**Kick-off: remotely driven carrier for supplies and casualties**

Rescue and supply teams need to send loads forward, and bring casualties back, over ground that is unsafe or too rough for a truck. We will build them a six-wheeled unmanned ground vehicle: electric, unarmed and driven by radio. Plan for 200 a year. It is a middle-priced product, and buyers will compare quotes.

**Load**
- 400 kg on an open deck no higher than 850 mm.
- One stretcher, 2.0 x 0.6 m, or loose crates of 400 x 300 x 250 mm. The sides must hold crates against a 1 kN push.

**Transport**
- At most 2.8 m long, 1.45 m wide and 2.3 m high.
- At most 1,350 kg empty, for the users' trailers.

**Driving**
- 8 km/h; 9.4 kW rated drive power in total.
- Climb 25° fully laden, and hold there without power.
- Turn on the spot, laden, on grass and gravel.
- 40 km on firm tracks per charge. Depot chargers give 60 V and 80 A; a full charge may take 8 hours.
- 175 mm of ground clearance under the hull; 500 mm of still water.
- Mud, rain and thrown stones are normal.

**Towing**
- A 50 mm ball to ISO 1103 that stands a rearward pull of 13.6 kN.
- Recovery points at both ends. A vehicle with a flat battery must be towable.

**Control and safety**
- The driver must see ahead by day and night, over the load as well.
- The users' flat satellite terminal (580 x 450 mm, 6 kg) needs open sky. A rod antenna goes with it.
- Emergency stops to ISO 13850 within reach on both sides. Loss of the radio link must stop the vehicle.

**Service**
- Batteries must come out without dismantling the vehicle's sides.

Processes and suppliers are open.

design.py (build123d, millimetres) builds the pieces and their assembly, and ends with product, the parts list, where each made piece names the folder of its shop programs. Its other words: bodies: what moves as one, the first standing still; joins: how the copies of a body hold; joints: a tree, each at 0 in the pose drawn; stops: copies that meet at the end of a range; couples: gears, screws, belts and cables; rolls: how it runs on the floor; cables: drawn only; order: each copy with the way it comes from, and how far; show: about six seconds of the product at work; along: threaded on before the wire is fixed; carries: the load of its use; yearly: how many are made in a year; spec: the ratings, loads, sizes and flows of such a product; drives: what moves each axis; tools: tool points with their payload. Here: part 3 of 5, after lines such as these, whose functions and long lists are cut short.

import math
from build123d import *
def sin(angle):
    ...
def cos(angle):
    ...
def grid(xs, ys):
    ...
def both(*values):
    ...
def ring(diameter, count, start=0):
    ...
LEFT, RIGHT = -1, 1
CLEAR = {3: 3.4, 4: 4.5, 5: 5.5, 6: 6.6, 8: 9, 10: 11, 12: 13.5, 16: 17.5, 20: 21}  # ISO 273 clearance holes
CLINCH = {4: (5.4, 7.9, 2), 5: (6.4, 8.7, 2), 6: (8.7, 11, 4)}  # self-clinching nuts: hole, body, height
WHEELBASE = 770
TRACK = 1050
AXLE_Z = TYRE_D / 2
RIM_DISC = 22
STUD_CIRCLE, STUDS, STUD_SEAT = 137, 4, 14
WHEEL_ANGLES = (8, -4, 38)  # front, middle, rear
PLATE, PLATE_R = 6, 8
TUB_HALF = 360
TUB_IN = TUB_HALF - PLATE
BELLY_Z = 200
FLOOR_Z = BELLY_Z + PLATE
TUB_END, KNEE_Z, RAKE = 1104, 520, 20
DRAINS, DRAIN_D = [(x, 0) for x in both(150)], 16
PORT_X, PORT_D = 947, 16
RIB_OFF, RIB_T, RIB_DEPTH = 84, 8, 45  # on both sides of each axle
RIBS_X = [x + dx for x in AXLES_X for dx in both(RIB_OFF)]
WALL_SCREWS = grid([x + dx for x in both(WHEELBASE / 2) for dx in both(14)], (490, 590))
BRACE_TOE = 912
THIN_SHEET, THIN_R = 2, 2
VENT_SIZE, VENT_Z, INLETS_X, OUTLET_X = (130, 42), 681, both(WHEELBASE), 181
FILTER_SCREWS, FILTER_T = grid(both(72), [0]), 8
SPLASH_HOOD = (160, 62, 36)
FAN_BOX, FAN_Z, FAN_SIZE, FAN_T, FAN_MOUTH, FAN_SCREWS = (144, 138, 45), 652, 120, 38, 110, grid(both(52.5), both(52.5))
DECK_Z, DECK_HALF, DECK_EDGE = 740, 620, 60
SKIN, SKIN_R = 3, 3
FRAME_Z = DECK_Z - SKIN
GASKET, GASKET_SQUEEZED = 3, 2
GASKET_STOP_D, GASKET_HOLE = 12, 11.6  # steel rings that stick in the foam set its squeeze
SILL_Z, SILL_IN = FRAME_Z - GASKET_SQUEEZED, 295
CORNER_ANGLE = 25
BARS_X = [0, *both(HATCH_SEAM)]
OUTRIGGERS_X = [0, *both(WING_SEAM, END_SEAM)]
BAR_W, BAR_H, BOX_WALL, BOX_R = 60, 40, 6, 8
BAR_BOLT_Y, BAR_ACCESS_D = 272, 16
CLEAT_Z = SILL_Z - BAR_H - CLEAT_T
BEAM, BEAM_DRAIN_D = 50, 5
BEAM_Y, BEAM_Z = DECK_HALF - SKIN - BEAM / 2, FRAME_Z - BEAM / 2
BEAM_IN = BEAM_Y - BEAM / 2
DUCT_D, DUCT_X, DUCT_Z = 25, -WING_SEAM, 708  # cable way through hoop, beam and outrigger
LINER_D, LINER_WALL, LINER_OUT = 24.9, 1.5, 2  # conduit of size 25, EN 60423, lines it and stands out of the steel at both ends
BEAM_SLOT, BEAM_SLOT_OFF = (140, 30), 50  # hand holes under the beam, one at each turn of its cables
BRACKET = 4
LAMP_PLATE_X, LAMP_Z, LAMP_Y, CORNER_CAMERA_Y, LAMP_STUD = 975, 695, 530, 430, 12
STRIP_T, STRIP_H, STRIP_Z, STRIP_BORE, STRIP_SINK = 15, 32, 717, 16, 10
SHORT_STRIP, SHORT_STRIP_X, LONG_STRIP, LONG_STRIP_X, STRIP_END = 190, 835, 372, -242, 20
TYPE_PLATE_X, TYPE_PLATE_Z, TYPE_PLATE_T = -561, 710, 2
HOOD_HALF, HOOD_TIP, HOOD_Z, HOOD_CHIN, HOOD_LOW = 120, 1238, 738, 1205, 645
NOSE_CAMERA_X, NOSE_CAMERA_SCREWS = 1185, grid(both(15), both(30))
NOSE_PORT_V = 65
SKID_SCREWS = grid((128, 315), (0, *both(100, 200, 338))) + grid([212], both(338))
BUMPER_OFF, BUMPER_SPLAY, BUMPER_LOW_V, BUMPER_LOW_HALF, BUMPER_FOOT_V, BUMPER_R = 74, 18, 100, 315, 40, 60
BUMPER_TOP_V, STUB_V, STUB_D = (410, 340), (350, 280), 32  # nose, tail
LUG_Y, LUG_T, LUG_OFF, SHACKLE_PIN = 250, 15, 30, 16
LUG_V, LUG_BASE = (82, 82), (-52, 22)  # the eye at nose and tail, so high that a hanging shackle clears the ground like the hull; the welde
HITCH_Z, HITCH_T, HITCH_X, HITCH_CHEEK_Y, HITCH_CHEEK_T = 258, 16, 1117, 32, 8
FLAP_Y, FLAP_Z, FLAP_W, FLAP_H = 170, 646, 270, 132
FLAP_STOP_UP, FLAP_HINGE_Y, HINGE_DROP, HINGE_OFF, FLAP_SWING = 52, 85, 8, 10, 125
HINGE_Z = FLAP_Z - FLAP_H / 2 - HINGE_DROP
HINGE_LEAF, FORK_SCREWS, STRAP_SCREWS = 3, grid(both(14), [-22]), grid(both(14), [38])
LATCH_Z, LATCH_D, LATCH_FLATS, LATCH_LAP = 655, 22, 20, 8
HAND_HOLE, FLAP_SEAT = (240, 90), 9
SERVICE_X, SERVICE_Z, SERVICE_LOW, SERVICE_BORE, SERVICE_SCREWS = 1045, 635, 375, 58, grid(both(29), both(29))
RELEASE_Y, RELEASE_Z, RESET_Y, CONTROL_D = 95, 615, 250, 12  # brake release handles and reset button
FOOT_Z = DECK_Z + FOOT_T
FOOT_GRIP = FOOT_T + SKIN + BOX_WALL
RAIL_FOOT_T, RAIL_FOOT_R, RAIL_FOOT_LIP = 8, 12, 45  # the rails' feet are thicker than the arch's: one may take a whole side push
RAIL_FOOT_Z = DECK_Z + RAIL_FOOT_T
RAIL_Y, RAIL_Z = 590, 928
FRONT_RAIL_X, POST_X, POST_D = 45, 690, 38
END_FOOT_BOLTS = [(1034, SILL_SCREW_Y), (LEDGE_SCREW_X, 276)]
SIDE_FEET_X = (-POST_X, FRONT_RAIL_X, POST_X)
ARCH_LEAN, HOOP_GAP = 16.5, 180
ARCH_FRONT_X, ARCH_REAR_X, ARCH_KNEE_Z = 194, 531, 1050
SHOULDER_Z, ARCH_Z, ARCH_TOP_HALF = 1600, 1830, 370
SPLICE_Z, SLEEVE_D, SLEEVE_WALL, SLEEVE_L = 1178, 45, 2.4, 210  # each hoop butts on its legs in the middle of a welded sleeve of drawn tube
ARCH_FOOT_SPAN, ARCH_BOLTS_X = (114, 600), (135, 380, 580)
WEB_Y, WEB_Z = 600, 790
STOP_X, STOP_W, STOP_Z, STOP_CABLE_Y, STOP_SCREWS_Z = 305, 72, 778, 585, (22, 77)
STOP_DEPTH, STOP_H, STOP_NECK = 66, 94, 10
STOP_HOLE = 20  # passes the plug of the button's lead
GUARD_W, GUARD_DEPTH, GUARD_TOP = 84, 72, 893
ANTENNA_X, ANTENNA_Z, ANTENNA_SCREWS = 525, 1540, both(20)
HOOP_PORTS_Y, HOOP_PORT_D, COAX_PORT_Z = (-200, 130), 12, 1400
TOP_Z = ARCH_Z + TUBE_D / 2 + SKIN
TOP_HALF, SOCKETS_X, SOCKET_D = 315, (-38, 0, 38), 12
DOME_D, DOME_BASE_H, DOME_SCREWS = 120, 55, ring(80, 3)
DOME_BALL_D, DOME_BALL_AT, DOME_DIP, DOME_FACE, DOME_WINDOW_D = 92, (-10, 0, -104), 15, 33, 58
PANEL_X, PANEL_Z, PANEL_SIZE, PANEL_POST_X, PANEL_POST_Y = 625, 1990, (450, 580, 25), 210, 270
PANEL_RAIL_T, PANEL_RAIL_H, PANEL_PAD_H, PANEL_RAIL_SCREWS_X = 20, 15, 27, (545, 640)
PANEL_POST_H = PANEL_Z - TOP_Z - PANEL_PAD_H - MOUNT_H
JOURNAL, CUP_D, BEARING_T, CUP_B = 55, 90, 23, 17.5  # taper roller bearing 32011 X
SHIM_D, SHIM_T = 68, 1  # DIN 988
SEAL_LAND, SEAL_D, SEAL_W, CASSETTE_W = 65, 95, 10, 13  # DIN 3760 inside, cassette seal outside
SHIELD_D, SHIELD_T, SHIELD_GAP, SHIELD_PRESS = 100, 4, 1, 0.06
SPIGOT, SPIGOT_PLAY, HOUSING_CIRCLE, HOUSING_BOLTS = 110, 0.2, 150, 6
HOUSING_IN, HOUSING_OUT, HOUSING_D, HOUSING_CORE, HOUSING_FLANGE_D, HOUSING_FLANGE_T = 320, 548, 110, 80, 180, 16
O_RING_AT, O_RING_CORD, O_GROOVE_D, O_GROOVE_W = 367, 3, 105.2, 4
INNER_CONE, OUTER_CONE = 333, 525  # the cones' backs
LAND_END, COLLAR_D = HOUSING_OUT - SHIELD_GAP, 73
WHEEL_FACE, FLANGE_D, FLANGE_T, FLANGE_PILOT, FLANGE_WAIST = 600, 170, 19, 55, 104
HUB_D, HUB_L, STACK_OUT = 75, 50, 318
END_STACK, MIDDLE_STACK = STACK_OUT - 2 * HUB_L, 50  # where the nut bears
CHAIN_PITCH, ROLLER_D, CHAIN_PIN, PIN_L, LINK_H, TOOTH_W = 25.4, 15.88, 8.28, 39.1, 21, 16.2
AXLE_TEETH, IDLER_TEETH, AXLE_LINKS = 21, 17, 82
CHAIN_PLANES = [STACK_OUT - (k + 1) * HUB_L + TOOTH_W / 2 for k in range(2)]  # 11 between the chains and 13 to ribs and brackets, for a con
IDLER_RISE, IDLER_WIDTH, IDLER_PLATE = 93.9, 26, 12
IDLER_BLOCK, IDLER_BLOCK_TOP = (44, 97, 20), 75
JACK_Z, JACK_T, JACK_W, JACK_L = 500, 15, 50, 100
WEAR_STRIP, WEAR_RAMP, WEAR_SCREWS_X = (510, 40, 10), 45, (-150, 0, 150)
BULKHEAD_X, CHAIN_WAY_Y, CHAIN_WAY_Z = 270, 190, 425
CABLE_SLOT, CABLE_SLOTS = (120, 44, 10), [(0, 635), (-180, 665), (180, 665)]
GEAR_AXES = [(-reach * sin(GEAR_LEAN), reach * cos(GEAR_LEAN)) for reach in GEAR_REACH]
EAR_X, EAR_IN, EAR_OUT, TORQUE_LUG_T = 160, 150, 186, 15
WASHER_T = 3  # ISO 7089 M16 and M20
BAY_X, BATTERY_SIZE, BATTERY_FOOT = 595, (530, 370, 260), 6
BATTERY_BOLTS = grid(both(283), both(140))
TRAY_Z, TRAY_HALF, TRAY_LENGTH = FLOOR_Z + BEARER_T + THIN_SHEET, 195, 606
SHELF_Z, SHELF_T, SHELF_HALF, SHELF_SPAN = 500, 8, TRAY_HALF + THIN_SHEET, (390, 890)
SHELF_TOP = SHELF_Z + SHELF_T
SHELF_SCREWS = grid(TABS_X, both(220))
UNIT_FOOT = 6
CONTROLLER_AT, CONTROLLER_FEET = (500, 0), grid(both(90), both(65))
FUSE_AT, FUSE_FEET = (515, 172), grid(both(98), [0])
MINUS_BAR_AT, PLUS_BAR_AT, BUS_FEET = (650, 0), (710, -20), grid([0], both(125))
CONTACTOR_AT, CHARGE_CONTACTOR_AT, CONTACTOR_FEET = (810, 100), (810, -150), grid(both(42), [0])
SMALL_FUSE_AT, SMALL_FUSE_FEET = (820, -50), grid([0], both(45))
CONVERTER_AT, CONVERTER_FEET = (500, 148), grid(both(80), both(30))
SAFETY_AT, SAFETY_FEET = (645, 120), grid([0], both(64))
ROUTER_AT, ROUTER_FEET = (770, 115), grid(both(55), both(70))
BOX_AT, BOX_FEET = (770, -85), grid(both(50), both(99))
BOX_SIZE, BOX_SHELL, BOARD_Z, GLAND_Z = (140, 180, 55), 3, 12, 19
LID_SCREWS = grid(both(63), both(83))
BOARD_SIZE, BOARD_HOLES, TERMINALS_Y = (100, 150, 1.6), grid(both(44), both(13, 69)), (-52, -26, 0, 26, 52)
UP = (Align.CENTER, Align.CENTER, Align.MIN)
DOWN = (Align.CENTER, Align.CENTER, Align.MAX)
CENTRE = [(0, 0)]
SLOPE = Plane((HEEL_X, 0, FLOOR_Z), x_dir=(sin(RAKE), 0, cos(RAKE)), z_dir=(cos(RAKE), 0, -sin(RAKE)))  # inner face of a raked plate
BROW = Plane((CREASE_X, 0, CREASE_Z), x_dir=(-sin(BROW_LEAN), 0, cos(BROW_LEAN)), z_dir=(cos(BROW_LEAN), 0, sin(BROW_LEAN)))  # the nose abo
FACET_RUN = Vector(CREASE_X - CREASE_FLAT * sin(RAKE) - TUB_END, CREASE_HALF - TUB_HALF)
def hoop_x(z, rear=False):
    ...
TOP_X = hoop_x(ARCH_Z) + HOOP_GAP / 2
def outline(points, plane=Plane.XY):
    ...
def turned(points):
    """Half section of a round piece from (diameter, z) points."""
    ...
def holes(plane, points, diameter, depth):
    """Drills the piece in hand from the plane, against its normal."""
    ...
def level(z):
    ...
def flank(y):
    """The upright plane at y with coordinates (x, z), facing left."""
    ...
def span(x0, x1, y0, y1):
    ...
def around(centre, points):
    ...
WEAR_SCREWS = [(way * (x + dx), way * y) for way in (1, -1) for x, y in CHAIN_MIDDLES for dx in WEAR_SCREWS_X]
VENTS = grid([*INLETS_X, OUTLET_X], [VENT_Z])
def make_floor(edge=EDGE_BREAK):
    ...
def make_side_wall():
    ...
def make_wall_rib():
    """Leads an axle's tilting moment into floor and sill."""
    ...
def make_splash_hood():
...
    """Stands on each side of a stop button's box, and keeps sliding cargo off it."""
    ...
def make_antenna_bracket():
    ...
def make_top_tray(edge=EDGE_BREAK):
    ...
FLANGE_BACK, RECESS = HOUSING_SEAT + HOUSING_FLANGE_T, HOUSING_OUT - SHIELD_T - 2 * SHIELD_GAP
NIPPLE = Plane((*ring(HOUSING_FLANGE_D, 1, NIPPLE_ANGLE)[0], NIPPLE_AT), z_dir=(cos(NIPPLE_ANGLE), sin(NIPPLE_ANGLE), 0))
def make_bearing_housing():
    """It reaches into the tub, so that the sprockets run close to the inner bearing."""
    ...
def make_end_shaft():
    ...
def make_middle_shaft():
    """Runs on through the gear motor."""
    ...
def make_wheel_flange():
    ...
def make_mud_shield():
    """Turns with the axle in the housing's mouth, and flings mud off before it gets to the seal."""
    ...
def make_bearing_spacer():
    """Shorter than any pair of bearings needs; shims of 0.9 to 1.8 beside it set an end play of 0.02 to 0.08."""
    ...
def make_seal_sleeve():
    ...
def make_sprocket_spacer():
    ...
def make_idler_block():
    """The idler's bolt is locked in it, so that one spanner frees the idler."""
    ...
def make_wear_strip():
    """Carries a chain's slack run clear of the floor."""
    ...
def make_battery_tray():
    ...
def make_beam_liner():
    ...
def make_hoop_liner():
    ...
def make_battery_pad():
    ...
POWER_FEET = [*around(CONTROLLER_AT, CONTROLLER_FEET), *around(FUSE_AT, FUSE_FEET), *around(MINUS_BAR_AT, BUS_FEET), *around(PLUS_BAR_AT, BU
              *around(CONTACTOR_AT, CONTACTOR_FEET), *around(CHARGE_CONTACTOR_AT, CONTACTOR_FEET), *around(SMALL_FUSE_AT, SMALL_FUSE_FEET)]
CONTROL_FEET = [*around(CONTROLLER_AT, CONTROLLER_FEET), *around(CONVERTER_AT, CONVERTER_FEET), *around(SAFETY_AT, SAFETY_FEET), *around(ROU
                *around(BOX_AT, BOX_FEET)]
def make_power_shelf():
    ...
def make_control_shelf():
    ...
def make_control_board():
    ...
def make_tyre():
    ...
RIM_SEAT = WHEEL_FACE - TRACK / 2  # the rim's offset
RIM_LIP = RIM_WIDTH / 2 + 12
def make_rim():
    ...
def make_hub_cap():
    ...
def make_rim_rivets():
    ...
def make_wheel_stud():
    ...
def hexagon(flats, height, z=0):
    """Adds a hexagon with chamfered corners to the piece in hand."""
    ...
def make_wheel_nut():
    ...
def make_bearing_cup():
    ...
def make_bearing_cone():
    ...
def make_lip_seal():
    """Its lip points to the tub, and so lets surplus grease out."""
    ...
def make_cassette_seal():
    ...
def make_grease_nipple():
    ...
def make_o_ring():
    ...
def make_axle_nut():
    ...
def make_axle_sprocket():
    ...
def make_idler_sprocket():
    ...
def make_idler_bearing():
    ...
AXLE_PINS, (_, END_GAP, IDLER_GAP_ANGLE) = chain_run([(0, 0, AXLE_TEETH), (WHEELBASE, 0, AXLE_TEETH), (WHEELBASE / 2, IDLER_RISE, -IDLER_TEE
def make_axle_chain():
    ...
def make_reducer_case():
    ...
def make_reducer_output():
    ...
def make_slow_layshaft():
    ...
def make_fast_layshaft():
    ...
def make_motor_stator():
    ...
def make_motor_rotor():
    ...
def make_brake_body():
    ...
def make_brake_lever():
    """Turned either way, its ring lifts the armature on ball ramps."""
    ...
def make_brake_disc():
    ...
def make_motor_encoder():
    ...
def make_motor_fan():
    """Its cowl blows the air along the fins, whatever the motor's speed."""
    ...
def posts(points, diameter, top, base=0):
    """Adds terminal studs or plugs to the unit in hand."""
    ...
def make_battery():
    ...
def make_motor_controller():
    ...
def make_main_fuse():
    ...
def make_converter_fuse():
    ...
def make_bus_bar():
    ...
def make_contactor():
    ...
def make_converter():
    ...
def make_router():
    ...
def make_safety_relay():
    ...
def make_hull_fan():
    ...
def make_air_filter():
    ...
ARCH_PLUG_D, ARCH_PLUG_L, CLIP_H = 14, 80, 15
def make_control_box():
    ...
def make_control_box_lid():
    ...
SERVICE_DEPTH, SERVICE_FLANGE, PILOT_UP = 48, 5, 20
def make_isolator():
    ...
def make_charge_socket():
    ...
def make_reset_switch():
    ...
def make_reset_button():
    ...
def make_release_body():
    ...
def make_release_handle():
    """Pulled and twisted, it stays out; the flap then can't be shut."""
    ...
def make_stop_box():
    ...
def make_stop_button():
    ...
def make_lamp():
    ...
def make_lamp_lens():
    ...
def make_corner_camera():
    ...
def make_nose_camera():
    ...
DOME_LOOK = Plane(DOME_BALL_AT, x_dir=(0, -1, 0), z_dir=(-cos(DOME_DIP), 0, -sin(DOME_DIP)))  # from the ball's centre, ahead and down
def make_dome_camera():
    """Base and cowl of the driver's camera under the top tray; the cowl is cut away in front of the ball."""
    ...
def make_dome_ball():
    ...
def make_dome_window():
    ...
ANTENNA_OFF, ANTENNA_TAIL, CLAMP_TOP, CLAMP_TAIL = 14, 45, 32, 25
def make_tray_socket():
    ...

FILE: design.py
def make_blanking_plug():
    with BuildPart() as plug:
        revolve(turned([(0, -6), (SOCKET_D, -6), (SOCKET_D, 0), (22, 0), (22, 2), (18, 4), (0, 4)]), Axis.Z)
        hex_socket(8, 4, 5)
    return plug.part


def cable_gland(thread, flats, bore, length):
    with BuildPart() as gland:
        hexagon(flats, 4)
        posts([(0, 0)], flats - 2, thread)
        posts([(0, 0)], thread, 0, -length)
        Hole(bore / 2)
    return gland.part


def make_hoop_gland():
    return cable_gland(HOOP_PORT_D, 15, 5.2, 4)


def make_cable_bush():
    hole, grip = STOP_HOLE, FOOT_GRIP
    with BuildPart() as bush:  # lines the hole under a stop button
        revolve(turned([(hole - 4, 1.5), (hole + 3, 1.5), (hole + 3, 0), (hole, 0), (hole, -grip), (hole + 1.5, -grip), (hole - 1, -grip - 3), (hole - 4, -grip - 3)]), Axis.Z)
    return bush.part


def make_duct_plug():
    with BuildPart() as plug:  # both walls are alike: this shuts the duct hole that a side doesn't use
        revolve(turned([(0, 2), (DUCT_D + 2, 2), (DUCT_D + 2, 0), (DUCT_D, 0), (DUCT_D, -PLATE), (DUCT_D + 2, -PLATE), (DUCT_D - 1, -PLATE - 3), (DUCT_D - 6, -PLATE - 3), (DUCT_D - 6, 0), (0, 0)]), Axis.Z)
    return plug.part


def make_beam_cap():
    with BuildPart() as cap:  # shuts a hand hole
        for z, thick, lip in ((-2, 2, 4), (0, BOX_WALL, 0), (BOX_WALL, 1.5, 2)):
            with BuildSketch(level(z)):
                SlotOverall(*[size + lip for size in BEAM_SLOT])
            extrude(amount=thick)
        with BuildSketch():
            SlotOverall(*[size - 4 for size in BEAM_SLOT])
        extrude(amount=2 * BOX_WALL, mode=Mode.SUBTRACT)
    return cap.part


def make_hull_gland():
    return cable_gland(PORT_D, 20, 9.2, 8)


def make_slot_grommet():
    width, height, corner = CABLE_SLOT
    with BuildPart() as grommet:
        with BuildSketch(level(-1.5), level(BRACKET)):
            RectangleRounded(width + 4, height + 4, corner + 2)
        extrude(amount=1.5)
        with BuildSketch():
            RectangleRounded(width, height, corner)
        extrude(amount=BRACKET)
        with BuildSketch():
            RectangleRounded(width - 4, height - 4, corner - 2)
        extrude(amount=2 * BRACKET, both=True, mode=Mode.SUBTRACT)
    return grommet.part


# ---------------------------------------------------------------- bought: fittings and screws

SHACKLE_JAW, SHACKLE_EYE = 10.5, 14


def make_shackle():
    leg = SHACKLE_JAW + SHACKLE_EYE / 2
    with BuildPart() as bow:
        with BuildLine(Plane.YZ) as line:
            FilletPolyline((leg, 0), (leg, -22), (leg + 9, -44), (leg - 3, -66), (3 - leg, -66), (-leg - 9, -44), (-leg, -22), (-leg, 0), radius=13)
        with BuildSketch():
            with Locations((0, leg)):
                Circle(6.5)
        sweep(path=line.wire())
        with Locations(*grid([0], both(leg))):
            Cylinder(17, SHACKLE_EYE, rotation=(90, 0, 0))
        holes(flank(-2 * leg), [(0, 0)], SHACKLE_PIN + 0.4, 2 * leg)
        holes(flank(0), [(0, 0)], SHACKLE_PIN, 2 * leg)
    return bow.part


def make_shackle_pin():
    half = SHACKLE_JAW + SHACKLE_EYE
    with BuildPart() as pin:
        revolve(turned([(0, -half), (SHACKLE_PIN, -half), (SHACKLE_PIN, half), (24, half), (24, half + 4), (0, half + 4)]), Axis.Z)
        with Locations((0, 0, half + 10)):
            Cylinder(10, 7, rotation=(90, 0, 0))
    return pin.part


BALL_STUD = 45


def make_tow_ball():
    with BuildPart() as ball:  # ISO 1103
        revolve(turned([(0, -BALL_STUD), (20, -BALL_STUD), (20, 0), (48, 0), (48, 6), (28, 12), (28, 36), (0, 36)]), Axis.Z)
        with Locations((0, 0, 47)):
            Sphere(25)
        split(bisect_by=level(70), keep=Keep.BOTTOM)
    return ball.part


HINGE_PIN, HINGE_L, KNUCKLE = 6, 50, 12


def hinge_leaf(face, reach, screws):
    """Adds a leaf to the half of a hinge in hand; it lies on the plane x = face."""
    with BuildSketch(Plane.YZ.offset(face)) as leaf:
        Polygon(*span(*reach, -HINGE_L / 2, HINGE_L / 2), align=None)
        with Locations(*[(up, across) for across, up in screws]):
            Circle(CLEAR[5] / 2, mode=Mode.SUBTRACT)
    extrude(leaf.sketch, HINGE_LEAF, dir=(1, 0, 0))


def make_hinge_fork():
    with BuildPart() as fork:
        with Locations(*[(0, 0, z) for z in both((HINGE_L - KNUCKLE) / 2)]):
            Cylinder(6, KNUCKLE)
            with Locations((-HINGE_OFF / 2, 0)):
                Box(HINGE_OFF, 8, KNUCKLE)
        Cylinder(HINGE_PIN / 2, HINGE_L)
        hinge_leaf(-HINGE_OFF, (-32, 4), FORK_SCREWS)
    return fork.part


def make_hinge_strap():
    face, width = GASKET_SQUEEZED + SKIN - HINGE_OFF, HINGE_L - 2 * KNUCKLE - 0.4
    with BuildPart() as strap:
        Cylinder(6, width)
        with Locations((face + HINGE_LEAF / 2, HINGE_DROP)):
            Box(HINGE_LEAF, 2 * HINGE_DROP, width)
        hinge_leaf(face, (HINGE_DROP + 3, 48), STRAP_SCREWS)
        Hole(HINGE_PIN / 2 + 0.15)
    return strap.part


LATCH_L, LATCH_PLATE, LATCH_CORE, LATCH_CAM_T, LATCH_GRIP = 18, 2.5, 12, 4, SKIN + GASKET_SQUEEZED + PLATE


def make_latch_body():
    with BuildPart() as body:
        with BuildSketch():
            RectangleRounded(30, 62, 3)
        extrude(amount=LATCH_PLATE)
        extrude(latch_section(), -LATCH_L)
        Hole(LATCH_CORE / 2 + 0.05)
    return body.part


def make_latch_wing():
    with BuildPart() as wing:
        posts(CENTRE, LATCH_CORE, LATCH_PLATE + 1, -LATCH_L - 0.1)
        posts(CENTRE, 20, LATCH_PLATE + 2, LATCH_PLATE + 0.1)
        with Locations((0, 0, LATCH_PLATE + 2)):
            Box(5, 28, 7, align=UP)
        with Locations((0, 0, -LATCH_L - 0.1)):
            Box(8, 8, LATCH_CAM_T, align=DOWN)  # square drive of the cam
    return wing.part


def make_latch_cam():
    tip, back, thick, ramp = SERVICE_Z + HAND_HOLE[1] / 2 + LATCH_LAP - LATCH_Z, -LATCH_L - 0.1, LATCH_CAM_T, 2.5
    with BuildPart() as cam:  # drawn as one with the head of its screw
        crank = [(-9, back), (17, back), (21, -LATCH_GRIP), (tip - 5, -LATCH_GRIP), (tip, -LATCH_GRIP - ramp), (tip, -LATCH_GRIP - thick), (24, -LATCH_GRIP - thick), (20, back - thick), (-9, back - thick)]
        extrude(outline(crank, Plane.YZ), 8, both=True)
        for side in (LEFT, RIGHT):  # ramps draw the flap onto its gasket
            extrude(outline([(side * 2, -LATCH_GRIP), (side * 8, -LATCH_GRIP), (side * 8, -LATCH_GRIP - ramp)], flank(20)), tip, dir=(0, 1, 0), mode=Mode.SUBTRACT)
        posts(CENTRE, 14, back - thick, back - 2 * thick)
        with Locations((0, 0, back)):
            Box(8.05, 8.05, thick, align=DOWN, mode=Mode.SUBTRACT)
    return cam.part


def make_drain_plug():
    with BuildPart() as plug:
        revolve(turned([(0, -12), (DRAIN_D, -12), (DRAIN_D, 0), (21, 0), (21, 3), (0, 3)]), Axis.Z)
        hex_socket(8, 3, 7)
    return plug.part


def hex_socket(flats, top, depth):
    with BuildSketch(level(top)) as socket:
        RegularPolygon(flats / 2, 6, major_radius=False)
    extrude(socket.sketch, -depth, mode=Mode.SUBTRACT)


def shank(d, length):
    revolve(turned([(0, 0), (d, 0), (d, 0.6 - length), (d - 1.2, -length), (0, -length)]), Axis.Z)


FLATS = {6: 10, 10: 16, 12: 18, 16: 24, 20: 30}


def hex_bolt(d, length):
    with BuildPart() as bolt:  # ISO 4017
        hexagon(FLATS[d], {6: 4, 10: 6.4, 12: 7.5, 16: 10, 20: 12.5}[d])
        shank(d, length)
    return bolt.part


def cap_screw(d, length):
    head, key = {4: (7, 3), 6: (10, 5), 8: (13, 6), 12: (18, 10)}[d]
    with BuildPart() as screw:  # ISO 4762
        revolve(turned([(0, 0), (head, 0), (head, 0.9 * d), (head - 0.2 * d, d), (0, d)]), Axis.Z)
        shank(d, length)
        hex_socket(key, d, 0.55 * d)
    return screw.part


def button_screw(d, length):
    head, key = {3: (5.7, 2), 4: (7.6, 2.5), 5: (9.5, 3), 6: (10.5, 4)}[d]
    with BuildPart() as screw:  # ISO 7380
        with BuildSketch(Plane.XZ):
            with BuildLine():
                Polyline((0.62 * key, 0.55 * d), (0, 0.55 * d), (0, 0), (head / 2, 0), (head / 2, 0.08 * d))
                RadiusArc((head / 2, 0.08 * d), (0.62 * key, 0.55 * d), -0.6 * head)
            make_face()
        revolve(axis=Axis.Z)
        shank(d, length)
        hex_socket(key, 0.55 * d, 0.35 * d)
    return screw.part


def make_wear_screw():
    with BuildPart() as screw:  # ISO 10642 M6 x 16
        revolve(turned([(0, 0), (13.44, 0), (6, -3.72), (0, -3.72)]), Axis.Z)
        shank(6, 16)
        hex_socket(4, 0, 2.5)
    return screw.part


def hex_nut(d, flats, height):
    with BuildPart() as nut:
        hexagon(flats, height)
        Hole(d / 2)
    return nut.part


def make_tow_ball_nut():
    with BuildPart() as nut:  # with a nylon insert
        hexagon(FLATS[20], 18)
        posts([(0, 0)], 28, 24, 18)
        chamfer(nut.edges().sort_by(Axis.Z)[-1], 2)
        Hole(10)
    return nut.part


def clinch_nut(d):
    hole, body, height = CLINCH[d]
    with BuildPart() as nut:
        revolve(turned([(d, -0.9), (hole, -0.9), (hole, 0), (body, 0), (body, height), (d, height)]), Axis.Z)
    return nut.part


def washer(bore, outside, thickness):
    with BuildPart() as disc:
        Cylinder(outside / 2, thickness, align=UP)
        Hole(bore / 2)
    return disc.part


# ---------------------------------------------------------------- where each copy stands

HALF_TURN = Rot(0, 0, 180)
FLIP = Rot(180, 0, 0)
PAIR = [HALF_TURN, Location()]  # left and right for what is drawn on the right, front and rear for what is drawn at the rear
FRONT = PAIR[0]
IN_PLACE = [Location()]


def stand(origin, z, x=None):
    return Plane(origin, x_dir=x, z_dir=z).location


def each(bases, *steps):
    return [base * step for base in bases for step in steps]


def at(points, z=0):
    return [Pos(x, y, z) for x, y in points]


def along(*stations):
    return [Pos(0, 0, z) for z in stations]


def opposite(place, thickness=0):
    """The place of the same flat piece on the other side, turned over."""
    plane = Plane(place)
    origin, x, z = [Vector(v.X, -v.Y, v.Z) for v in (plane.origin + plane.z_dir * thickness, plane.x_dir, plane.z_dir)]
    return stand(origin, -z, x)


def sides(place, thickness):
    """Left and right, from the place of a flat piece on the right."""
    return [opposite(place, thickness), place]


def on_deck(points, z):
    """Left and right places of points given on the right."""
    return [Pos(x, side * y, z) for side in (LEFT, RIGHT) for x, y in points]


def on_edge(points, side, y):
    return [stand((x, side * y, z), (0, side, 0), (1, 0, 0)) for x, z in points]


def in_mesh(gap, wanted):
    """The angle of an axle nearest to the wanted one at which a tooth gap lies at gap."""
    return gap + round((wanted - gap) * AXLE_TEETH / 360) * 360 / AXLE_TEETH


DRIVE_SIDES = each(PAIR, HALF_TURN * Pos(0, 0, AXLE_Z) * Plane.XZ.location)  # z runs outward along the middle axle, y up
AXLES = each(DRIVE_SIDES, *at(grid((-WHEELBASE, 0, WHEELBASE), [0])))  # left front, middle, rear; right rear, middle, front
SHAFTS = [axle * Rot(0, 0, in_mesh(gap, angle)) for axle, gap, angle in zip(AXLES, (180 - END_GAP, -90, END_GAP) * 2, WHEEL_ANGLES * 2)]
END_AXLES, MIDDLE_AXLES = (0, 2, 3, 5), (1, 4)
SPROCKET_PLANES = ([1], [0, 1], [0]) * 2  # chain planes, from the wall inward, in which each axle has a sprocket
WHEELS = each(SHAFTS, Pos(0, 0, TRACK / 2))
STUD_PLACES = each(SHAFTS, *at(ring(STUD_CIRCLE, STUDS), WHEEL_FACE - FLANGE_T))
BEARINGS = each(AXLES, Pos(0, 0, INNER_CONE + BEARING_T) * FLIP, Pos(0, 0, OUTER_CONE - BEARING_T))
ABOUT_FACE = Rot(0, 180, 0)
AXLE_CHAINS = each(DRIVE_SIDES, Pos(0, 0, CHAIN_PLANES[1]) * ABOUT_FACE, Pos(0, 0, CHAIN_PLANES[0]))
IDLERS = each(AXLE_CHAINS, Pos(WHEELBASE / 2, IDLER_RISE) * ABOUT_FACE)  # z runs from the sprocket to its bracket
IDLER_SEAT = IDLER_WIDTH / 2 + IDLER_BLOCK[2]
JACKS = each(IDLERS, stand((0, -AXLE_Z - IDLER_RISE, IDLER_SEAT - IDLER_BLOCK[2] / 2), (0, 1, 0), (-1, 0, 0)))  # z runs up from the ground
SLOW_SHAFTS, FAST_SHAFTS, MOTORS = [each(DRIVE_SIDES, Pos(*axis)) for axis in GEAR_AXES[1:]]
EARS = each(DRIVE_SIDES, *at(grid(both(EAR_X), [0]), EAR_OUT))
FAN_BOXES = each(PAIR, stand((OUTLET_X, TUB_IN - FAN_BOX[2], FAN_Z), (0, 1, 0), (-1, 0, 0)))
FILTERS = each(PAIR, *[stand((x, TUB_IN, VENT_Z), (0, -1, 0), (1, 0, 0)) for x in INLETS_X])
RAKED = each(PAIR, SLOPE.offset(PLATE).location)
GUSSET = stand((TUB_END, TUB_HALF, 0), (cos(CORNER_ANGLE), sin(CORNER_ANGLE), 0), (-sin(CORNER_ANGLE), cos(CORNER_ANGLE), 0))
FACET = stand((TUB_END, TUB_HALF, 0), FACET_RUN.rotate(Axis.Z, -90), FACET_RUN) * Pos(0, 0, -PLATE)
LAMPS = each(PAIR, *[stand((LAMP_PLATE_X + BRACKET, y, LAMP_Z), (1, 0, 0)) for y in both(LAMP_Y)])
CORNER_CAMERAS = each(PAIR, *[stand((LAMP_PLATE_X + BRACKET, y, LAMP_Z), (1, 0, 0)) for y in both(CORNER_CAMERA_Y)])
SHACKLES = [Pos((raked * Pos(v, u, LUG_OFF)).position) * turn * Rot(0, 0, 180 * (u > 0)) for raked, turn, v in zip(RAKED, PAIR, LUG_V) for u in both(LUG_Y)]
FLAPS = [Plane.YZ.offset(TUB_END + PLATE + GASKET_SQUEEZED).location * Pos(y, FLAP_Z) for y in both(FLAP_Y)]
LATCH_PLACES = each(FLAPS, *at(LATCHES, SKIN))
HINGES = [stand((TUB_END + PLATE + HINGE_OFF, y + dy, HINGE_Z), (0, -1, 0), (1, 0, 0)) for y in both(FLAP_Y) for dy in both(FLAP_HINGE_Y)]
SERVICE_FACE = Plane.YZ.offset(SERVICE_X + SKIN).location
SERVICE_UNITS = [SERVICE_FACE * Pos(y, SERVICE_Z) for y in both(FLAP_Y)]
RELEASES = [SERVICE_FACE * Pos(y, RELEASE_Z) for y in both(RELEASE_Y)]
RESET = SERVICE_FACE * Pos(RESET_Y, SERVICE_Z)
STOP_BOXES = [Pos(STOP_X, side * WEB_Y, STOP_Z) * turn for side, turn in zip((LEFT, RIGHT), PAIR)]
LEANING = Rot(0, ARCH_LEAN, 0)
TOP = Pos(TOP_X, 0, TOP_Z)
DOME = TOP * Pos(0, 0, -SKIN)
PANEL_CORNERS = around((PANEL_X, 0), grid(both(PANEL_POST_X), both(PANEL_POST_Y)))
ANTENNA_Y = RAIL_Y + BRACKET / 2 + ANTENNA_OFF
CONTROL_BOX = FRONT * Pos(*BOX_AT, SHELF_TOP)
BAR_Z = SILL_Z - BAR_H / 2
BEAM_ROOM = (BEAM_IN + BOX_WALL, BEAM_IN + BEAM - BOX_WALL)
HOOP_PLUGS, STOP_PLUG = [(460, BEAM_ROOM[1] - CLIP_H, DUCT_Z + dz) for dz in both(7.5)], (240, BEAM_ROOM[0] + CLIP_H, DUCT_Z)  # in the right beam, over its hand holes
CLINCH_PLACES = [*each(PAIR, *at(SHELF_SCREWS, SHELF_Z - THIN_SHEET)), *each(SERVICE_UNITS, *at(SERVICE_SCREWS, -SKIN)),  # four in each tray and behind each service unit
                 *on_deck(grid(PANEL_RAIL_SCREWS_X, [PANEL_POST_Y]), TOP_Z - SKIN)]

AT = {
    "Floor": along(BELLY_Z),
    "Side wall": PAIR,
    "Wall rib": each(PAIR, *[Plane.YZ.offset(x - RIB_T / 2).location for x in RIBS_X]),
    "Wall screw": each(PAIR, *on_edge(WALL_SCREWS, RIGHT, TUB_HALF)),
    "Splash hood": each(PAIR, *[stand((x, TUB_HALF + SPLASH_HOOD[2], z), (0, -1, 0), (1, 0, 0)) for x, z in VENTS]),
    "Air filter": FILTERS,
    "Filter screw": each(FILTERS, *at(FILTER_SCREWS, FILTER_T - 2)),
    "Fan box": FAN_BOXES,
    "Fan nut": each(FAN_BOXES, *at(FAN_SCREWS, THIN_SHEET)),
    "Hull fan": each(FAN_BOXES, FLIP),
    "Fan screw": each(FAN_BOXES, *[FLIP * p for p in at(FAN_SCREWS, FAN_T)]),
    "Heel brace": each(PAIR, stand((BRACE_TOE, 0, FLOOR_Z), BRACE_RUN.rotate(Axis.Y, -90), BRACE_RUN)),
    "Nose plate": [FRONT],
    "Skid plate": RAKED[:1],
    "Skid screw": each(RAKED[:1], *at(SKID_SCREWS, THIN_SHEET)),
    "Nose facet": each([FRONT], *sides(FACET, PLATE)),
    "Tail plate": IN_PLACE,
    "Bulkhead": each(PAIR, Plane.YZ.offset(BULKHEAD_X).location),
    "Torque lug": each(DRIVE_SIDES, Pos(0, -AXLE_Z, EAR_IN) * ABOUT_FACE, Pos(0, -AXLE_Z, EAR_IN - TORQUE_LUG_T)),
    "Idler bracket": each(AXLE_CHAINS, Pos(0, -AXLE_Z, -IDLER_SEAT - IDLER_PLATE)),
    "Jack block": each(JACKS, Pos(0, 0, JACK_Z)),
    "Battery bearer": each(PAIR, *at([(BAY_X + x, 0) for x, _ in BATTERY_BOLTS[::2]], FLOOR_Z)),
    "Axle doubler": each(AXLES, Pos(0, 0, TUB_HALF)),
    "Outrigger": each(PAIR, *at(grid(OUTRIGGERS_X, [TUB_HALF]), BEAM_Z)),
    "Left edge beam": IN_PLACE,
    "Right edge beam": IN_PLACE,
    "Front gusset": each([FRONT], *sides(GUSSET, BRACKET)),
    "Rear gusset": sides(GUSSET, BRACKET),
    "Lamp plate": each(PAIR, *sides(Plane.YZ.offset(LAMP_PLATE_X).location, BRACKET)),
    "Lead guard": each(PAIR, *at(grid([0], both((TUB_HALF + BEAM_IN) / 2)))),
    "Nose ledge": [FRONT * Pos(0, 0, SILL_Z - PLATE)],
    "Tail ledge": along(SILL_Z - PLATE),
    "Bar cleat": each(PAIR, *at(grid(BARS_X, [0]), CLEAT_Z)),
    "Camera hood": [FRONT],
    "Service panel": [Plane.YZ.offset(SERVICE_X).location * Pos(0, SERVICE_Z)],
    "Tail flap": FLAPS,
    "Flap gasket": each(FLAPS, Pos(0, SERVICE_Z - FLAP_Z, -GASKET_SQUEEZED)),
    "Hinge fork": HINGES,
    "Hinge strap": HINGES,
    "Fork screw": each(HINGES, *[stand((HINGE_LEAF - HINGE_OFF, up, across), (1, 0, 0)) for across, up in FORK_SCREWS]),
    "Strap screw": each(FLAPS, *at(FLAP_SCREWS, SKIN + HINGE_LEAF)),
    "Flap nut": each(FLAPS, *[p * FLIP for p in at(FLAP_SCREWS)]),
    "Latch body": LATCH_PLACES,
    "Latch wing": LATCH_PLACES,
    "Latch nut": each(LATCH_PLACES, Pos(0, 0, -SKIN) * FLIP),
    "Latch cam": LATCH_PLACES,
    "Front bumper": RAKED[:1],
    "Rear bumper": RAKED[1:],
    "Bumper stub": [raked * Pos(v, side * bumper_half(v)) * Rot(0, 0, -side * BUMPER_SPLAY) for raked, v in zip(RAKED, STUB_V) for side in (LEFT, RIGHT)],
    "Tow lug": [raked * Pos(v, u + LUG_T / 2) * Rot(90, 0, 0) for raked, v in zip(RAKED, LUG_V) for u in both(LUG_Y)],
    "Shackle": SHACKLES,
    "Shackle pin": each(SHACKLES, Rot(90, 0, 0)),
    "Hitch cheek": sides(flank(HITCH_CHEEK_Y + HITCH_CHEEK_T).location, HITCH_CHEEK_T),
    "Hitch plate": along(HITCH_Z),
    "Tow ball": [Pos(HITCH_X, 0, HITCH_Z + HITCH_T)],
    "Tow ball nut": [Pos(HITCH_X, 0, HITCH_Z) * FLIP],
    "Drain plug": each(at(DRAINS, BELLY_Z), FLIP),
    "Hull gland": each(PAIR, *on_edge(grid(both(PORT_X), [LAMP_Z]), RIGHT, TUB_HALF)) + [FRONT * BROW.location * Pos(NOSE_PORT_V, 0, PLATE)],
    "Duct plug": [place * FLIP for side in (LEFT, RIGHT) for place in on_edge([(-DUCT_X, DUCT_Z)], side, TUB_IN)],
    "Slot grommet": each(each(PAIR, Plane.YZ.offset(BULKHEAD_X).location), *at(CABLE_SLOTS)),
    # axles
    "Bearing housing": AXLES,
    "Housing bolt": each(AXLES, *at(ring(HOUSING_CIRCLE, HOUSING_BOLTS), FLANGE_BACK)),
    "Grease nipple": each(AXLES, NIPPLE.location),
    "Spigot O-ring": each(AXLES, Pos(0, 0, O_RING_AT)),
    "Bearing cup": BEARINGS,
    "Bearing cone": BEARINGS,
    "Lip seal": each(AXLES, Pos(0, 0, HOUSING_IN + SEAL_W) * FLIP),
    "Cassette seal": each(AXLES, Pos(0, 0, RECESS) * FLIP),
    "End shaft": [SHAFTS[k] for k in END_AXLES],
    "Middle shaft": [SHAFTS[k] for k in MIDDLE_AXLES],
    "Wheel flange": each(SHAFTS, Pos(0, 0, WHEEL_FACE - FLANGE_T)),
    "Wheel stud": STUD_PLACES,
    "Mud shield": each(SHAFTS, Pos(0, 0, LAND_END - SHIELD_T)),
    "Bearing shim": each(SHAFTS, Pos(0, 0, OUTER_CONE - BEARING_T - SHIM_T)),
    "Bearing spacer": each(SHAFTS, Pos(0, 0, INNER_CONE + BEARING_T)),
    "Seal sleeve": each(SHAFTS, Pos(0, 0, STACK_OUT)),
    "Axle sprocket": [shaft * Pos(0, 0, CHAIN_PLANES[k]) for shaft, planes in zip(SHAFTS, SPROCKET_PLANES) for k in planes],
    "Sprocket spacer": [SHAFTS[k] * Pos(0, 0, CHAIN_PLANES[1 - SPROCKET_PLANES[k][0]] - TOOTH_W / 2) for k in END_AXLES],
    "Axle nut": [shaft * Pos(0, 0, END_STACK if k in END_AXLES else MIDDLE_STACK) * FLIP for k, shaft in enumerate(SHAFTS)],
    "Tyre": WHEELS,
    "Rim": WHEELS,
    "Hub cap": each(WHEELS, Pos(0, 0, RIM_SEAT + RIM_DISC)),
    "Rim rivets": each(WHEELS, Pos(0, 0, RIM_LIP)),
    "Wheel nut": each(STUD_PLACES, Pos(0, 0, FLANGE_T + RIM_DISC)),
    # chains and gear motors
    "Axle chain": AXLE_CHAINS,
    "Wear strip": each(DRIVE_SIDES, *[stand((end * WHEELBASE / 2, FLOOR_Z - AXLE_Z, plane), (0, 1, 0), (1, 0, 0)) for end, plane in zip((-1, 1), CHAIN_PLANES[::-1])]),
    "Wear screw": at(WEAR_SCREWS, FLOOR_Z + WEAR_STRIP[2]),
    "Idler sprocket": each(AXLE_CHAINS, Pos(WHEELBASE / 2, IDLER_RISE) * Rot(0, 0, IDLER_GAP_ANGLE)),
    "Idler bearing": IDLERS,
    "Idler block": each(IDLERS, Pos(0, 0, IDLER_WIDTH / 2)),
    "Idler bolt": each(IDLERS, Pos(0, 0, -IDLER_WIDTH / 2) * FLIP),
    "Idler washer": each(IDLERS, Pos(0, 0, IDLER_SEAT + IDLER_PLATE)),
    "Idler nut": each(IDLERS, Pos(0, 0, IDLER_SEAT + IDLER_PLATE + WASHER_T)),
    "Jack screw": each(JACKS, Pos(0, 0, AXLE_Z + IDLER_RISE + IDLER_BLOCK_TOP + JACK_L)),
    "Jack nut": each(JACKS, Pos(0, 0, JACK_Z + JACK_T)),
    "Reducer case": DRIVE_SIDES,
    "Reducer output": [SHAFTS[k] for k in MIDDLE_AXLES],
    "Slow layshaft": SLOW_SHAFTS,
    "Fast layshaft": FAST_SHAFTS,
    **{name: MOTORS for name in ("Motor stator", "Motor rotor", "Brake body", "Brake disc", "Brake lever", "Motor encoder", "Motor fan")},
    "Ear washer": EARS,
    "Ear bolt": each(EARS, Pos(0, 0, WASHER_T)),
    # battery bays
    "Battery tray": each(PAIR, Pos(BAY_X, 0)),
    "Battery pad": each(PAIR, Pos(BAY_X, 0, TRAY_Z)),
    "Battery": each(PAIR, Pos(BAY_X, 0, TRAY_Z)),
    "Battery bolt": each(PAIR, *at(around((BAY_X, 0), BATTERY_BOLTS), TRAY_Z + BATTERY_FOOT)),
    "Power shelf": along(SHELF_Z),
    "Control shelf": [FRONT * Pos(0, 0, SHELF_Z)],
    "Shelf screw": each(PAIR, *at(SHELF_SCREWS, SHELF_TOP)),
    "Motor controller": each(PAIR, Pos(*CONTROLLER_AT, SHELF_TOP)),
    "Main fuse": at([FUSE_AT], SHELF_TOP),
    "Converter fuse": at([SMALL_FUSE_AT], SHELF_TOP),
    "Bus bar": at([MINUS_BAR_AT, PLUS_BAR_AT], SHELF_TOP),
    "Contactor": at([CONTACTOR_AT, CHARGE_CONTACTOR_AT], SHELF_TOP),
    "Converter": [FRONT * Pos(*CONVERTER_AT, SHELF_TOP)],
    "Safety relay": [FRONT * Pos(*SAFETY_AT, SHELF_TOP)],
    "Router": [FRONT * Pos(*ROUTER_AT, SHELF_TOP)],
    "Control box": [CONTROL_BOX],
    "Control board": [CONTROL_BOX * Pos(0, 0, BOARD_Z)],
    "Board screw": each([CONTROL_BOX], *at(BOARD_HOLES, BOARD_Z + BOARD_SIZE[2])),
    "Control box lid": [CONTROL_BOX * Pos(0, 0, BOX_SIZE[2])],
    "Lid screw": each([CONTROL_BOX], *at(LID_SCREWS, BOX_SIZE[2] + 4)),
    "Unit screw": each([FRONT], *at(CONTROL_FEET, SHELF_TOP + UNIT_FOOT)) + at(POWER_FEET, SHELF_TOP + UNIT_FOOT),
    "Charge socket": SERVICE_UNITS[:1],
    "Isolator": SERVICE_UNITS[1:],
    "Service screw": each(SERVICE_UNITS, *at(SERVICE_SCREWS, SERVICE_FLANGE)),
    "Reset switch": [RESET],
    "Reset button": [RESET],
    "Release body": RELEASES,
    "Release handle": RELEASES,
    "Lamp": LAMPS,
    "Lamp lens": LAMPS,
    "Corner camera": CORNER_CAMERAS,
    "Lamp nut": each(LAMPS + CORNER_CAMERAS, Pos(0, 0, -BRACKET) * FLIP),
    "Nose camera": [FRONT * Pos(NOSE_CAMERA_X, 0, HOOD_Z - SKIN)],
    "Camera screw": each([FRONT], *at(around((NOSE_CAMERA_X, 0), NOSE_CAMERA_SCREWS), HOOD_Z)) + each([TOP], *at(DOME_SCREWS)),
    # deck
    "Deck bar": at(grid(BARS_X, [0]), BAR_Z),
    "Bar bolt": at(grid(BARS_X, both(BAR_BOLT_Y)), SILL_Z - BAR_H + BOX_WALL),
    "Long gasket": each(PAIR, Pos(0, 0, FRAME_Z - GASKET)),
    "End gasket": each(PAIR, Pos(0, 0, FRAME_Z - GASKET)),
    "Gasket stop": each(FLAPS, Pos(0, FLAP_STOP_UP, -GASKET_SQUEEZED)) + each(PAIR, *at(COVER_SCREWS, SILL_Z)),
    "Long cover": each(PAIR, Pos(0, 0, FRAME_Z)),
    "End cover": each(PAIR, Pos(0, 0, FRAME_Z)),

    "Foot pad": each(PAIR, *sides(Pos(0, 0, SILL_Z), DECK_Z - SILL_Z)),
    **{f"{side} {part} wing": IN_PLACE for side in ("Left", "Right") for part in ("front", "middle", "rear")},
    "Left corner wing": PAIR,
    "Right corner wing": PAIR,
    "Deck screw": each(PAIR, *at(COVER_SCREWS + WING_SCREWS + CORNER_SCREWS, DECK_Z)),
    "Short strip": [p for side in (LEFT, RIGHT) for p in on_edge(grid(both(SHORT_STRIP_X), [STRIP_Z]), side, DECK_HALF)],
    "Long strip": [p for side in (LEFT, RIGHT) for p in on_edge([(LONG_STRIP_X, STRIP_Z)], side, DECK_HALF)],
    "Strip screw": [p for side in (LEFT, RIGHT) for p in on_edge(grid(STRIP_SCREWS_X, [STRIP_Z]), side, DECK_HALF + STRIP_T - STRIP_SINK)],
    "Type plate": on_edge([(TYPE_PLATE_X, TYPE_PLATE_Z)], LEFT, DECK_HALF),
    "Type plate screw": on_edge(TYPE_PLATE_SCREWS, LEFT, DECK_HALF + TYPE_PLATE_T),
    # rails and arch
    **{f"{side} {end} rail": IN_PLACE for side in ("Left", "Right") for end in ("front", "rear")},
    "Rail post": on_deck([(-POST_X, RAIL_Y)], RAIL_FOOT_Z),
    "Side foot": [Pos(x, 0) * turn for turn in PAIR for x in SIDE_FEET_X],
    "End foot": each(PAIR, *sides(Pos(0, 0, DECK_Z), RAIL_FOOT_T)),
    "Foot bolt": on_deck(grid(FOOT_BOLTS_X, [RAIL_Y]) + [(end * x, y) for end in (-1, 1) for x, y in END_FOOT_BOLTS], RAIL_FOOT_Z),
    "Front hoop": IN_PLACE,
    "Rear hoop": IN_PLACE,
    "Front leg": each(on_deck([(ARCH_FRONT_X, RAIL_Y)], FOOT_Z), LEANING),
    "Rear leg": on_deck([(0, RAIL_Y)], 0),
    "Arch sleeve": each(on_deck([(hoop_x(SPLICE_Z, rear), RAIL_Y) for rear in (False, True)], SPLICE_Z), LEANING),
    "Left arch foot": IN_PLACE,
    "Right arch foot": IN_PLACE,
    "Arch web": sides(flank(WEB_Y + BRACKET).location, BRACKET),
    "Antenna bracket": sides(flank(RAIL_Y + BRACKET / 2).location, BRACKET),
    "Top tray": [TOP],
    "Arch bolt": on_deck(grid(ARCH_BOLTS_X, [RAIL_Y]), FOOT_Z),
    "Stop box": STOP_BOXES,
    "Stop guard": [place for x in both((GUARD_W - BRACKET) / 2) for place in sides(Plane.YZ.offset(STOP_X + x - BRACKET / 2).location, BRACKET)],
    "Stop button": each(STOP_BOXES, Pos(0, -STOP_DEPTH / 2, STOP_H + STOP_NECK)),
    "Stop box screw": [p for side in (LEFT, RIGHT) for p in on_edge([(STOP_X, STOP_Z + z) for z in STOP_SCREWS_Z], side, WEB_Y + BRACKET)],
    "Dome camera": [DOME],
    "Dome ball": [DOME * DOME_LOOK.location],
    "Dome window": [DOME * DOME_LOOK.location * Pos(0, 0, DOME_FACE - 2)],
    "Tray socket": on_edge([(TOP_X + x, ARCH_Z) for x in SOCKETS_X[:1]], LEFT, TOP_HALF),
    "Blanking plug": on_edge([(TOP_X + x, ARCH_Z) for x in SOCKETS_X[1:]], LEFT, TOP_HALF),
    "Hoop gland": [port.location for port in HOOP_PORTS],
    "Beam liner": [place for side in (LEFT, RIGHT) for place in on_edge([(DUCT_X, DUCT_Z)], side, TUB_IN - LINER_OUT)],
    "Hoop liner": on_deck([(ARCH_REAR_X, RAIL_Y)], FRAME_Z - BOX_WALL - LINER_OUT),
    "Cable bush": on_deck([(STOP_X, STOP_CABLE_Y)], FOOT_Z),
    "Arch plug": [stand((x, side * y, z), (0, side * (BEAM_Y - y), 0), (1, 0, 0)) for side in (LEFT, RIGHT) for x, y, z in [*HOOP_PLUGS, STOP_PLUG]],
    "Beam cap": on_deck(grid(BEAM_SLOTS_X, [BEAM_Y]), FRAME_Z - BEAM),
    "Panel rail": on_deck([(PANEL_X, PANEL_POST_Y)], TOP_Z),
    "Panel rail screw": on_deck(grid(PANEL_RAIL_SCREWS_X, [PANEL_POST_Y]), TOP_Z + PANEL_RAIL_H),
    "Clinch nut": [place * FLIP for place in CLINCH_PLACES],
    "Panel mount": at(PANEL_CORNERS, TOP_Z + PANEL_PAD_H),
    "Panel post": at(PANEL_CORNERS, PANEL_Z - PANEL_POST_H),
    "Satellite panel": [Pos(PANEL_X, 0, PANEL_Z)],
    "Panel screw": at(PANEL_CORNERS, PANEL_Z + PANEL_SIZE[2]),
    "Rod antenna": [Pos(ANTENNA_X, ANTENNA_Y, ANTENNA_Z)],
    "Antenna clamp": [Pos(ANTENNA_X, -ANTENNA_Y, ANTENNA_Z) * HALF_TURN],
    "Antenna screw": [stand((ANTENNA_X + dx, side * (RAIL_Y - BRACKET / 2), ANTENNA_Z), (0, -side, 0)) for side in (LEFT, RIGHT) for dx in ANTENNA_SCREWS],
}


def copies(name, piece):
    return [place * piece for place in AT[name]]


if __name__ == "__main__":
    assembly = Compound(children=[
        *copies("Floor", make_floor()),  # Floor
        *copies("Side wall", make_side_wall()),  # Side wall
        *copies("Wall rib", make_wall_rib()),  # Wall rib
        *copies("Wall screw", button_screw(6, 12)),  # Wall screw
        *copies("Splash hood", make_splash_hood()),  # Splash hood
        *copies("Air filter", make_air_filter()),  # Air filter
        *copies("Filter screw", button_screw(6, 12)),  # Filter screw
        *copies("Fan box", make_fan_box()),  # Fan box
        *copies("Fan nut", clinch_nut(4)),  # Fan nut
        *copies("Hull fan", make_hull_fan()),  # Hull fan
        *copies("Fan screw", cap_screw(4, 45)),  # Fan screw
        *copies("Heel brace", make_heel_brace()),  # Heel brace
        *copies("Nose plate", make_nose_plate()),  # Nose plate
        *copies("Skid plate", make_skid_plate()),  # Skid plate
        *copies("Skid screw", button_screw(6, 12)),  # Skid screw
        *copies("Nose facet", make_nose_facet()),  # Nose facet
        *copies("Tail plate", make_tail_plate()),  # Tail plate
        *copies("Bulkhead", make_bulkhead()),  # Bulkhead
        *copies("Torque lug", make_torque_lug()),  # Torque lug
        *copies("Idler bracket", make_idler_bracket()),  # Idler bracket
        *copies("Jack block", make_jack_block()),  # Jack block
        *copies("Battery bearer", make_battery_bearer()),  # Battery bearer
        *copies("Axle doubler", make_axle_doubler()),  # Axle doubler
        *copies("Outrigger", make_outrigger()),  # Outrigger
        *copies("Left edge beam", make_left_edge_beam()),  # Left edge beam
        *copies("Right edge beam", make_right_edge_beam()),  # Right edge beam
        *copies("Front gusset", make_front_gusset()),  # Front gusset
        *copies("Rear gusset", make_rear_gusset()),  # Rear gusset
        *copies("Lamp plate", make_lamp_plate()),  # Lamp plate
        *copies("Lead guard", make_lead_guard()),  # Lead guard
        *copies("Nose ledge", make_nose_ledge()),  # Nose ledge
        *copies("Tail ledge", make_tail_ledge()),  # Tail ledge
        *copies("Bar cleat", make_bar_cleat()),  # Bar cleat
        *copies("Camera hood", make_camera_hood()),  # Camera hood
        *copies("Service panel", make_service_panel()),  # Service panel
        *copies("Tail flap", make_tail_flap()),  # Tail flap
        *copies("Flap gasket", make_flap_gasket()),  # Flap gasket
        *copies("Hinge fork", make_hinge_fork()),  # Hinge fork
        *copies("Hinge strap", make_hinge_strap()),  # Hinge strap
        *copies("Fork screw", button_screw(5, 10)),  # Fork screw
        *copies("Strap screw", button_screw(5, 10)),  # Strap screw
        *copies("Flap nut", clinch_nut(5)),  # Flap nut
        *copies("Latch body", make_latch_body()),  # Latch body
        *copies("Latch wing", make_latch_wing()),  # Latch wing
        *copies("Latch nut", hex_nut(LATCH_D, 27, 5)),  # Latch nut
        *copies("Latch cam", make_latch_cam()),  # Latch cam
        *copies("Front bumper", make_front_bumper()),  # Front bumper
        *copies("Rear bumper", make_rear_bumper()),  # Rear bumper
        *copies("Bumper stub", make_bumper_stub()),  # Bumper stub
        *copies("Tow lug", make_tow_lug()),  # Tow lug
        *copies("Shackle", make_shackle()),  # Shackle
        *copies("Shackle pin", make_shackle_pin()),  # Shackle pin
        *copies("Hitch cheek", make_hitch_cheek()),  # Hitch cheek
        *copies("Hitch plate", make_hitch_plate()),  # Hitch plate
        *copies("Tow ball", make_tow_ball()),  # Tow ball
        *copies("Tow ball nut", make_tow_ball_nut()),  # Tow ball nut
        *copies("Drain plug", make_drain_plug()),  # Drain plug
        *copies("Hull gland", make_hull_gland()),  # Hull gland
        *copies("Duct plug", make_duct_plug()),  # Duct plug
        *copies("Slot grommet", make_slot_grommet()),  # Slot grommet
        *copies("Bearing housing", make_bearing_housing()),  # Bearing housing
        *copies("Housing bolt", hex_bolt(12, 30)),  # Housing bolt
        *copies("Grease nipple", make_grease_nipple()),  # Grease nipple
        *copies("Spigot O-ring", make_o_ring()),  # Spigot O-ring
        *copies("Bearing cup", make_bearing_cup()),  # Bearing cup
        *copies("Bearing cone", make_bearing_cone()),  # Bearing cone
        *copies("Lip seal", make_lip_seal()),  # Lip seal
        *copies("Cassette seal", make_cassette_seal()),  # Cassette seal
        *copies("End shaft", make_end_shaft()),  # End shaft
        *copies("Middle shaft", make_middle_shaft()),  # Middle shaft
        *copies("Wheel flange", make_wheel_flange()),  # Wheel flange
        *copies("Wheel stud", make_wheel_stud()),  # Wheel stud
        *copies("Mud shield", make_mud_shield()),  # Mud shield
        *copies("Bearing shim", washer(JOURNAL + 0.2, SHIM_D, SHIM_T)),  # Bearing shim
        *copies("Bearing spacer", make_bearing_spacer()),  # Bearing spacer
        *copies("Seal sleeve", make_seal_sleeve()),  # Seal sleeve
        *copies("Axle sprocket", make_axle_sprocket()),  # Axle sprocket
        *copies("Sprocket spacer", make_sprocket_spacer()),  # Sprocket spacer
        *copies("Axle nut", make_axle_nut()),  # Axle nut
        *copies("Tyre", make_tyre()),  # Tyre
        *copies("Rim", make_rim()),  # Rim
        *copies("Hub cap", make_hub_cap()),  # Hub cap
        *copies("Rim rivets", make_rim_rivets()),  # Rim rivets
        *copies("Wheel nut", make_wheel_nut()),  # Wheel nut
        *copies("Axle chain", make_axle_chain()),  # Axle chain
        *copies("Wear strip", make_wear_strip()),  # Wear strip
        *copies("Wear screw", make_wear_screw()),  # Wear screw
        *copies("Idler sprocket", make_idler_sprocket()),  # Idler sprocket
        *copies("Idler bearing", make_idler_bearing()),  # Idler bearing
        *copies("Idler block", make_idler_block()),  # Idler block
        *copies("Idler bolt", hex_bolt(20, 80)),  # Idler bolt
        *copies("Idler washer", washer(21, 37, WASHER_T)),  # Idler washer
        *copies("Idler nut", hex_nut(20, FLATS[20], 18)),  # Idler nut
        *copies("Jack screw", hex_bolt(12, JACK_L)),  # Jack screw
        *copies("Jack nut", hex_nut(12, FLATS[12], 6)),  # Jack nut
        *copies("Reducer case", make_reducer_case()),  # Reducer case
        *copies("Reducer output", make_reducer_output()),  # Reducer output
        *copies("Slow layshaft", make_slow_layshaft()),  # Slow layshaft
        *copies("Fast layshaft", make_fast_layshaft()),  # Fast layshaft
        *copies("Motor stator", make_motor_stator()),  # Motor stator
        *copies("Motor rotor", make_motor_rotor()),  # Motor rotor
        *copies("Brake body", make_brake_body()),  # Brake body
        *copies("Brake disc", make_brake_disc()),  # Brake disc
        *copies("Brake lever", make_brake_lever()),  # Brake lever
        *copies("Motor encoder", make_motor_encoder()),  # Motor encoder
        *copies("Motor fan", make_motor_fan()),  # Motor fan
        *copies("Ear washer", washer(17, 30, WASHER_T)),  # Ear washer
        *copies("Ear bolt", hex_bolt(16, 55)),  # Ear bolt
        *copies("Battery tray", make_battery_tray()),  # Battery tray
        *copies("Battery pad", make_battery_pad()),  # Battery pad
        *copies("Battery", make_battery()),  # Battery
        *copies("Battery bolt", hex_bolt(10, 20)),  # Battery bolt
        *copies("Power shelf", make_power_shelf()),  # Power shelf
        *copies("Control shelf", make_control_shelf()),  # Control shelf
        *copies("Shelf screw", cap_screw(6, 16)),  # Shelf screw
        *copies("Motor controller", make_motor_controller()),  # Motor controller
        *copies("Main fuse", make_main_fuse()),  # Main fuse
        *copies("Converter fuse", make_converter_fuse()),  # Converter fuse
        *copies("Bus bar", make_bus_bar()),  # Bus bar
        *copies("Contactor", make_contactor()),  # Contactor
        *copies("Converter", make_converter()),  # Converter
        *copies("Safety relay", make_safety_relay()),  # Safety relay
        *copies("Router", make_router()),  # Router
        *copies("Control box", make_control_box()),  # Control box
        *copies("Control board", make_control_board()),  # Control board
        *copies("Board screw", button_screw(3, 8)),  # Board screw
        *copies("Control box lid", make_control_box_lid()),  # Control box lid
        *copies("Lid screw", cap_screw(4, 12)),  # Lid screw
        *copies("Unit screw", cap_screw(6, 16)),  # Unit screw
        *copies("Charge socket", make_charge_socket()),  # Charge socket
        *copies("Isolator", make_isolator()),  # Isolator
        *copies("Service screw", button_screw(6, 12)),  # Service screw
        *copies("Reset switch", make_reset_switch()),  # Reset switch
        *copies("Reset button", make_reset_button()),  # Reset button
        *copies("Release body", make_release_body()),  # Release body
        *copies("Release handle", make_release_handle()),  # Release handle
        *copies("Lamp", make_lamp()),  # Lamp
        *copies("Lamp lens", make_lamp_lens()),  # Lamp lens
        *copies("Corner camera", make_corner_camera()),  # Corner camera
        *copies("Lamp nut", hex_nut(LAMP_STUD, 15, 2.5)),  # Lamp nut
        *copies("Nose camera", make_nose_camera()),  # Nose camera
        *copies("Camera screw", button_screw(5, 10)),  # Camera screw
        *copies("Deck bar", make_deck_bar()),  # Deck bar
        *copies("Bar bolt", cap_screw(8, 16)),  # Bar bolt
        *copies("Long gasket", make_long_gasket()),  # Long gasket
        *copies("End gasket", make_end_gasket()),  # End gasket
        *copies("Gasket stop", washer(6.4, GASKET_STOP_D, GASKET_SQUEEZED)),  # Gasket stop
        *copies("Long cover", make_long_cover()),  # Long cover
        *copies("End cover", make_end_cover()),  # End cover
        *copies("Foot pad", make_foot_pad()),  # Foot pad
        *copies("Left front wing", make_left_front_wing()),  # Left front wing
        *copies("Left middle wing", make_left_middle_wing()),  # Left middle wing
        *copies("Left rear wing", make_left_rear_wing()),  # Left rear wing
        *copies("Right front wing", make_right_front_wing()),  # Right front wing
        *copies("Right middle wing", make_right_middle_wing()),  # Right middle wing
        *copies("Right rear wing", make_right_rear_wing()),  # Right rear wing
        *copies("Left corner wing", make_left_corner_wing()),  # Left corner wing
        *copies("Right corner wing", make_right_corner_wing()),  # Right corner wing
        *copies("Deck screw", button_screw(6, 12)),  # Deck screw
        *copies("Short strip", make_short_strip()),  # Short strip
        *copies("Long strip", make_long_strip()),  # Long strip
        *copies("Strip screw", button_screw(6, 16)),  # Strip screw
        *copies("Type plate", make_type_plate()),  # Type plate
        *copies("Type plate screw", button_screw(4, 12)),  # Type plate screw
        *copies("Left front rail", make_left_front_rail()),  # Left front rail
        *copies("Left rear rail", make_left_rear_rail()),  # Left rear rail
        *copies("Right front rail", make_right_front_rail()),  # Right front rail
        *copies("Right rear rail", make_right_rear_rail()),  # Right rear rail
        *copies("Rail post", make_rail_post()),  # Rail post
        *copies("Side foot", make_side_foot()),  # Side foot
        *copies("End foot", make_end_foot()),  # End foot
        *copies("Foot bolt", hex_bolt(6, 20)),  # Foot bolt
        *copies("Front hoop", make_front_hoop()),  # Front hoop
        *copies("Rear hoop", make_rear_hoop()),  # Rear hoop
        *copies("Front leg", make_front_leg()),  # Front leg
        *copies("Rear leg", make_rear_leg()),  # Rear leg
        *copies("Arch sleeve", make_arch_sleeve()),  # Arch sleeve
        *copies("Left arch foot", make_left_arch_foot()),  # Left arch foot
        *copies("Right arch foot", make_right_arch_foot()),  # Right arch foot
        *copies("Arch web", make_arch_web()),  # Arch web
        *copies("Antenna bracket", make_antenna_bracket()),  # Antenna bracket
        *copies("Top tray", make_top_tray()),  # Top tray
        *copies("Arch bolt", cap_screw(6, 16)),  # Arch bolt
        *copies("Stop box", make_stop_box()),  # Stop box
        *copies("Stop guard", make_stop_guard()),  # Stop guard
        *copies("Stop button", make_stop_button()),  # Stop button
        *copies("Stop box screw", button_screw(5, 16)),  # Stop box screw
        *copies("Dome camera", make_dome_camera()),  # Dome camera
        *copies("Dome ball", make_dome_ball()),  # Dome ball
        *copies("Dome window", make_dome_window()),  # Dome window
        *copies("Tray socket", make_tray_socket()),  # Tray socket
        *copies("Blanking plug", make_blanking_plug()),  # Blanking plug
        *copies("Hoop gland", make_hoop_gland()),  # Hoop gland
        *copies("Beam liner", make_beam_liner()),  # Beam liner
        *copies("Hoop liner", make_hoop_liner()),  # Hoop liner
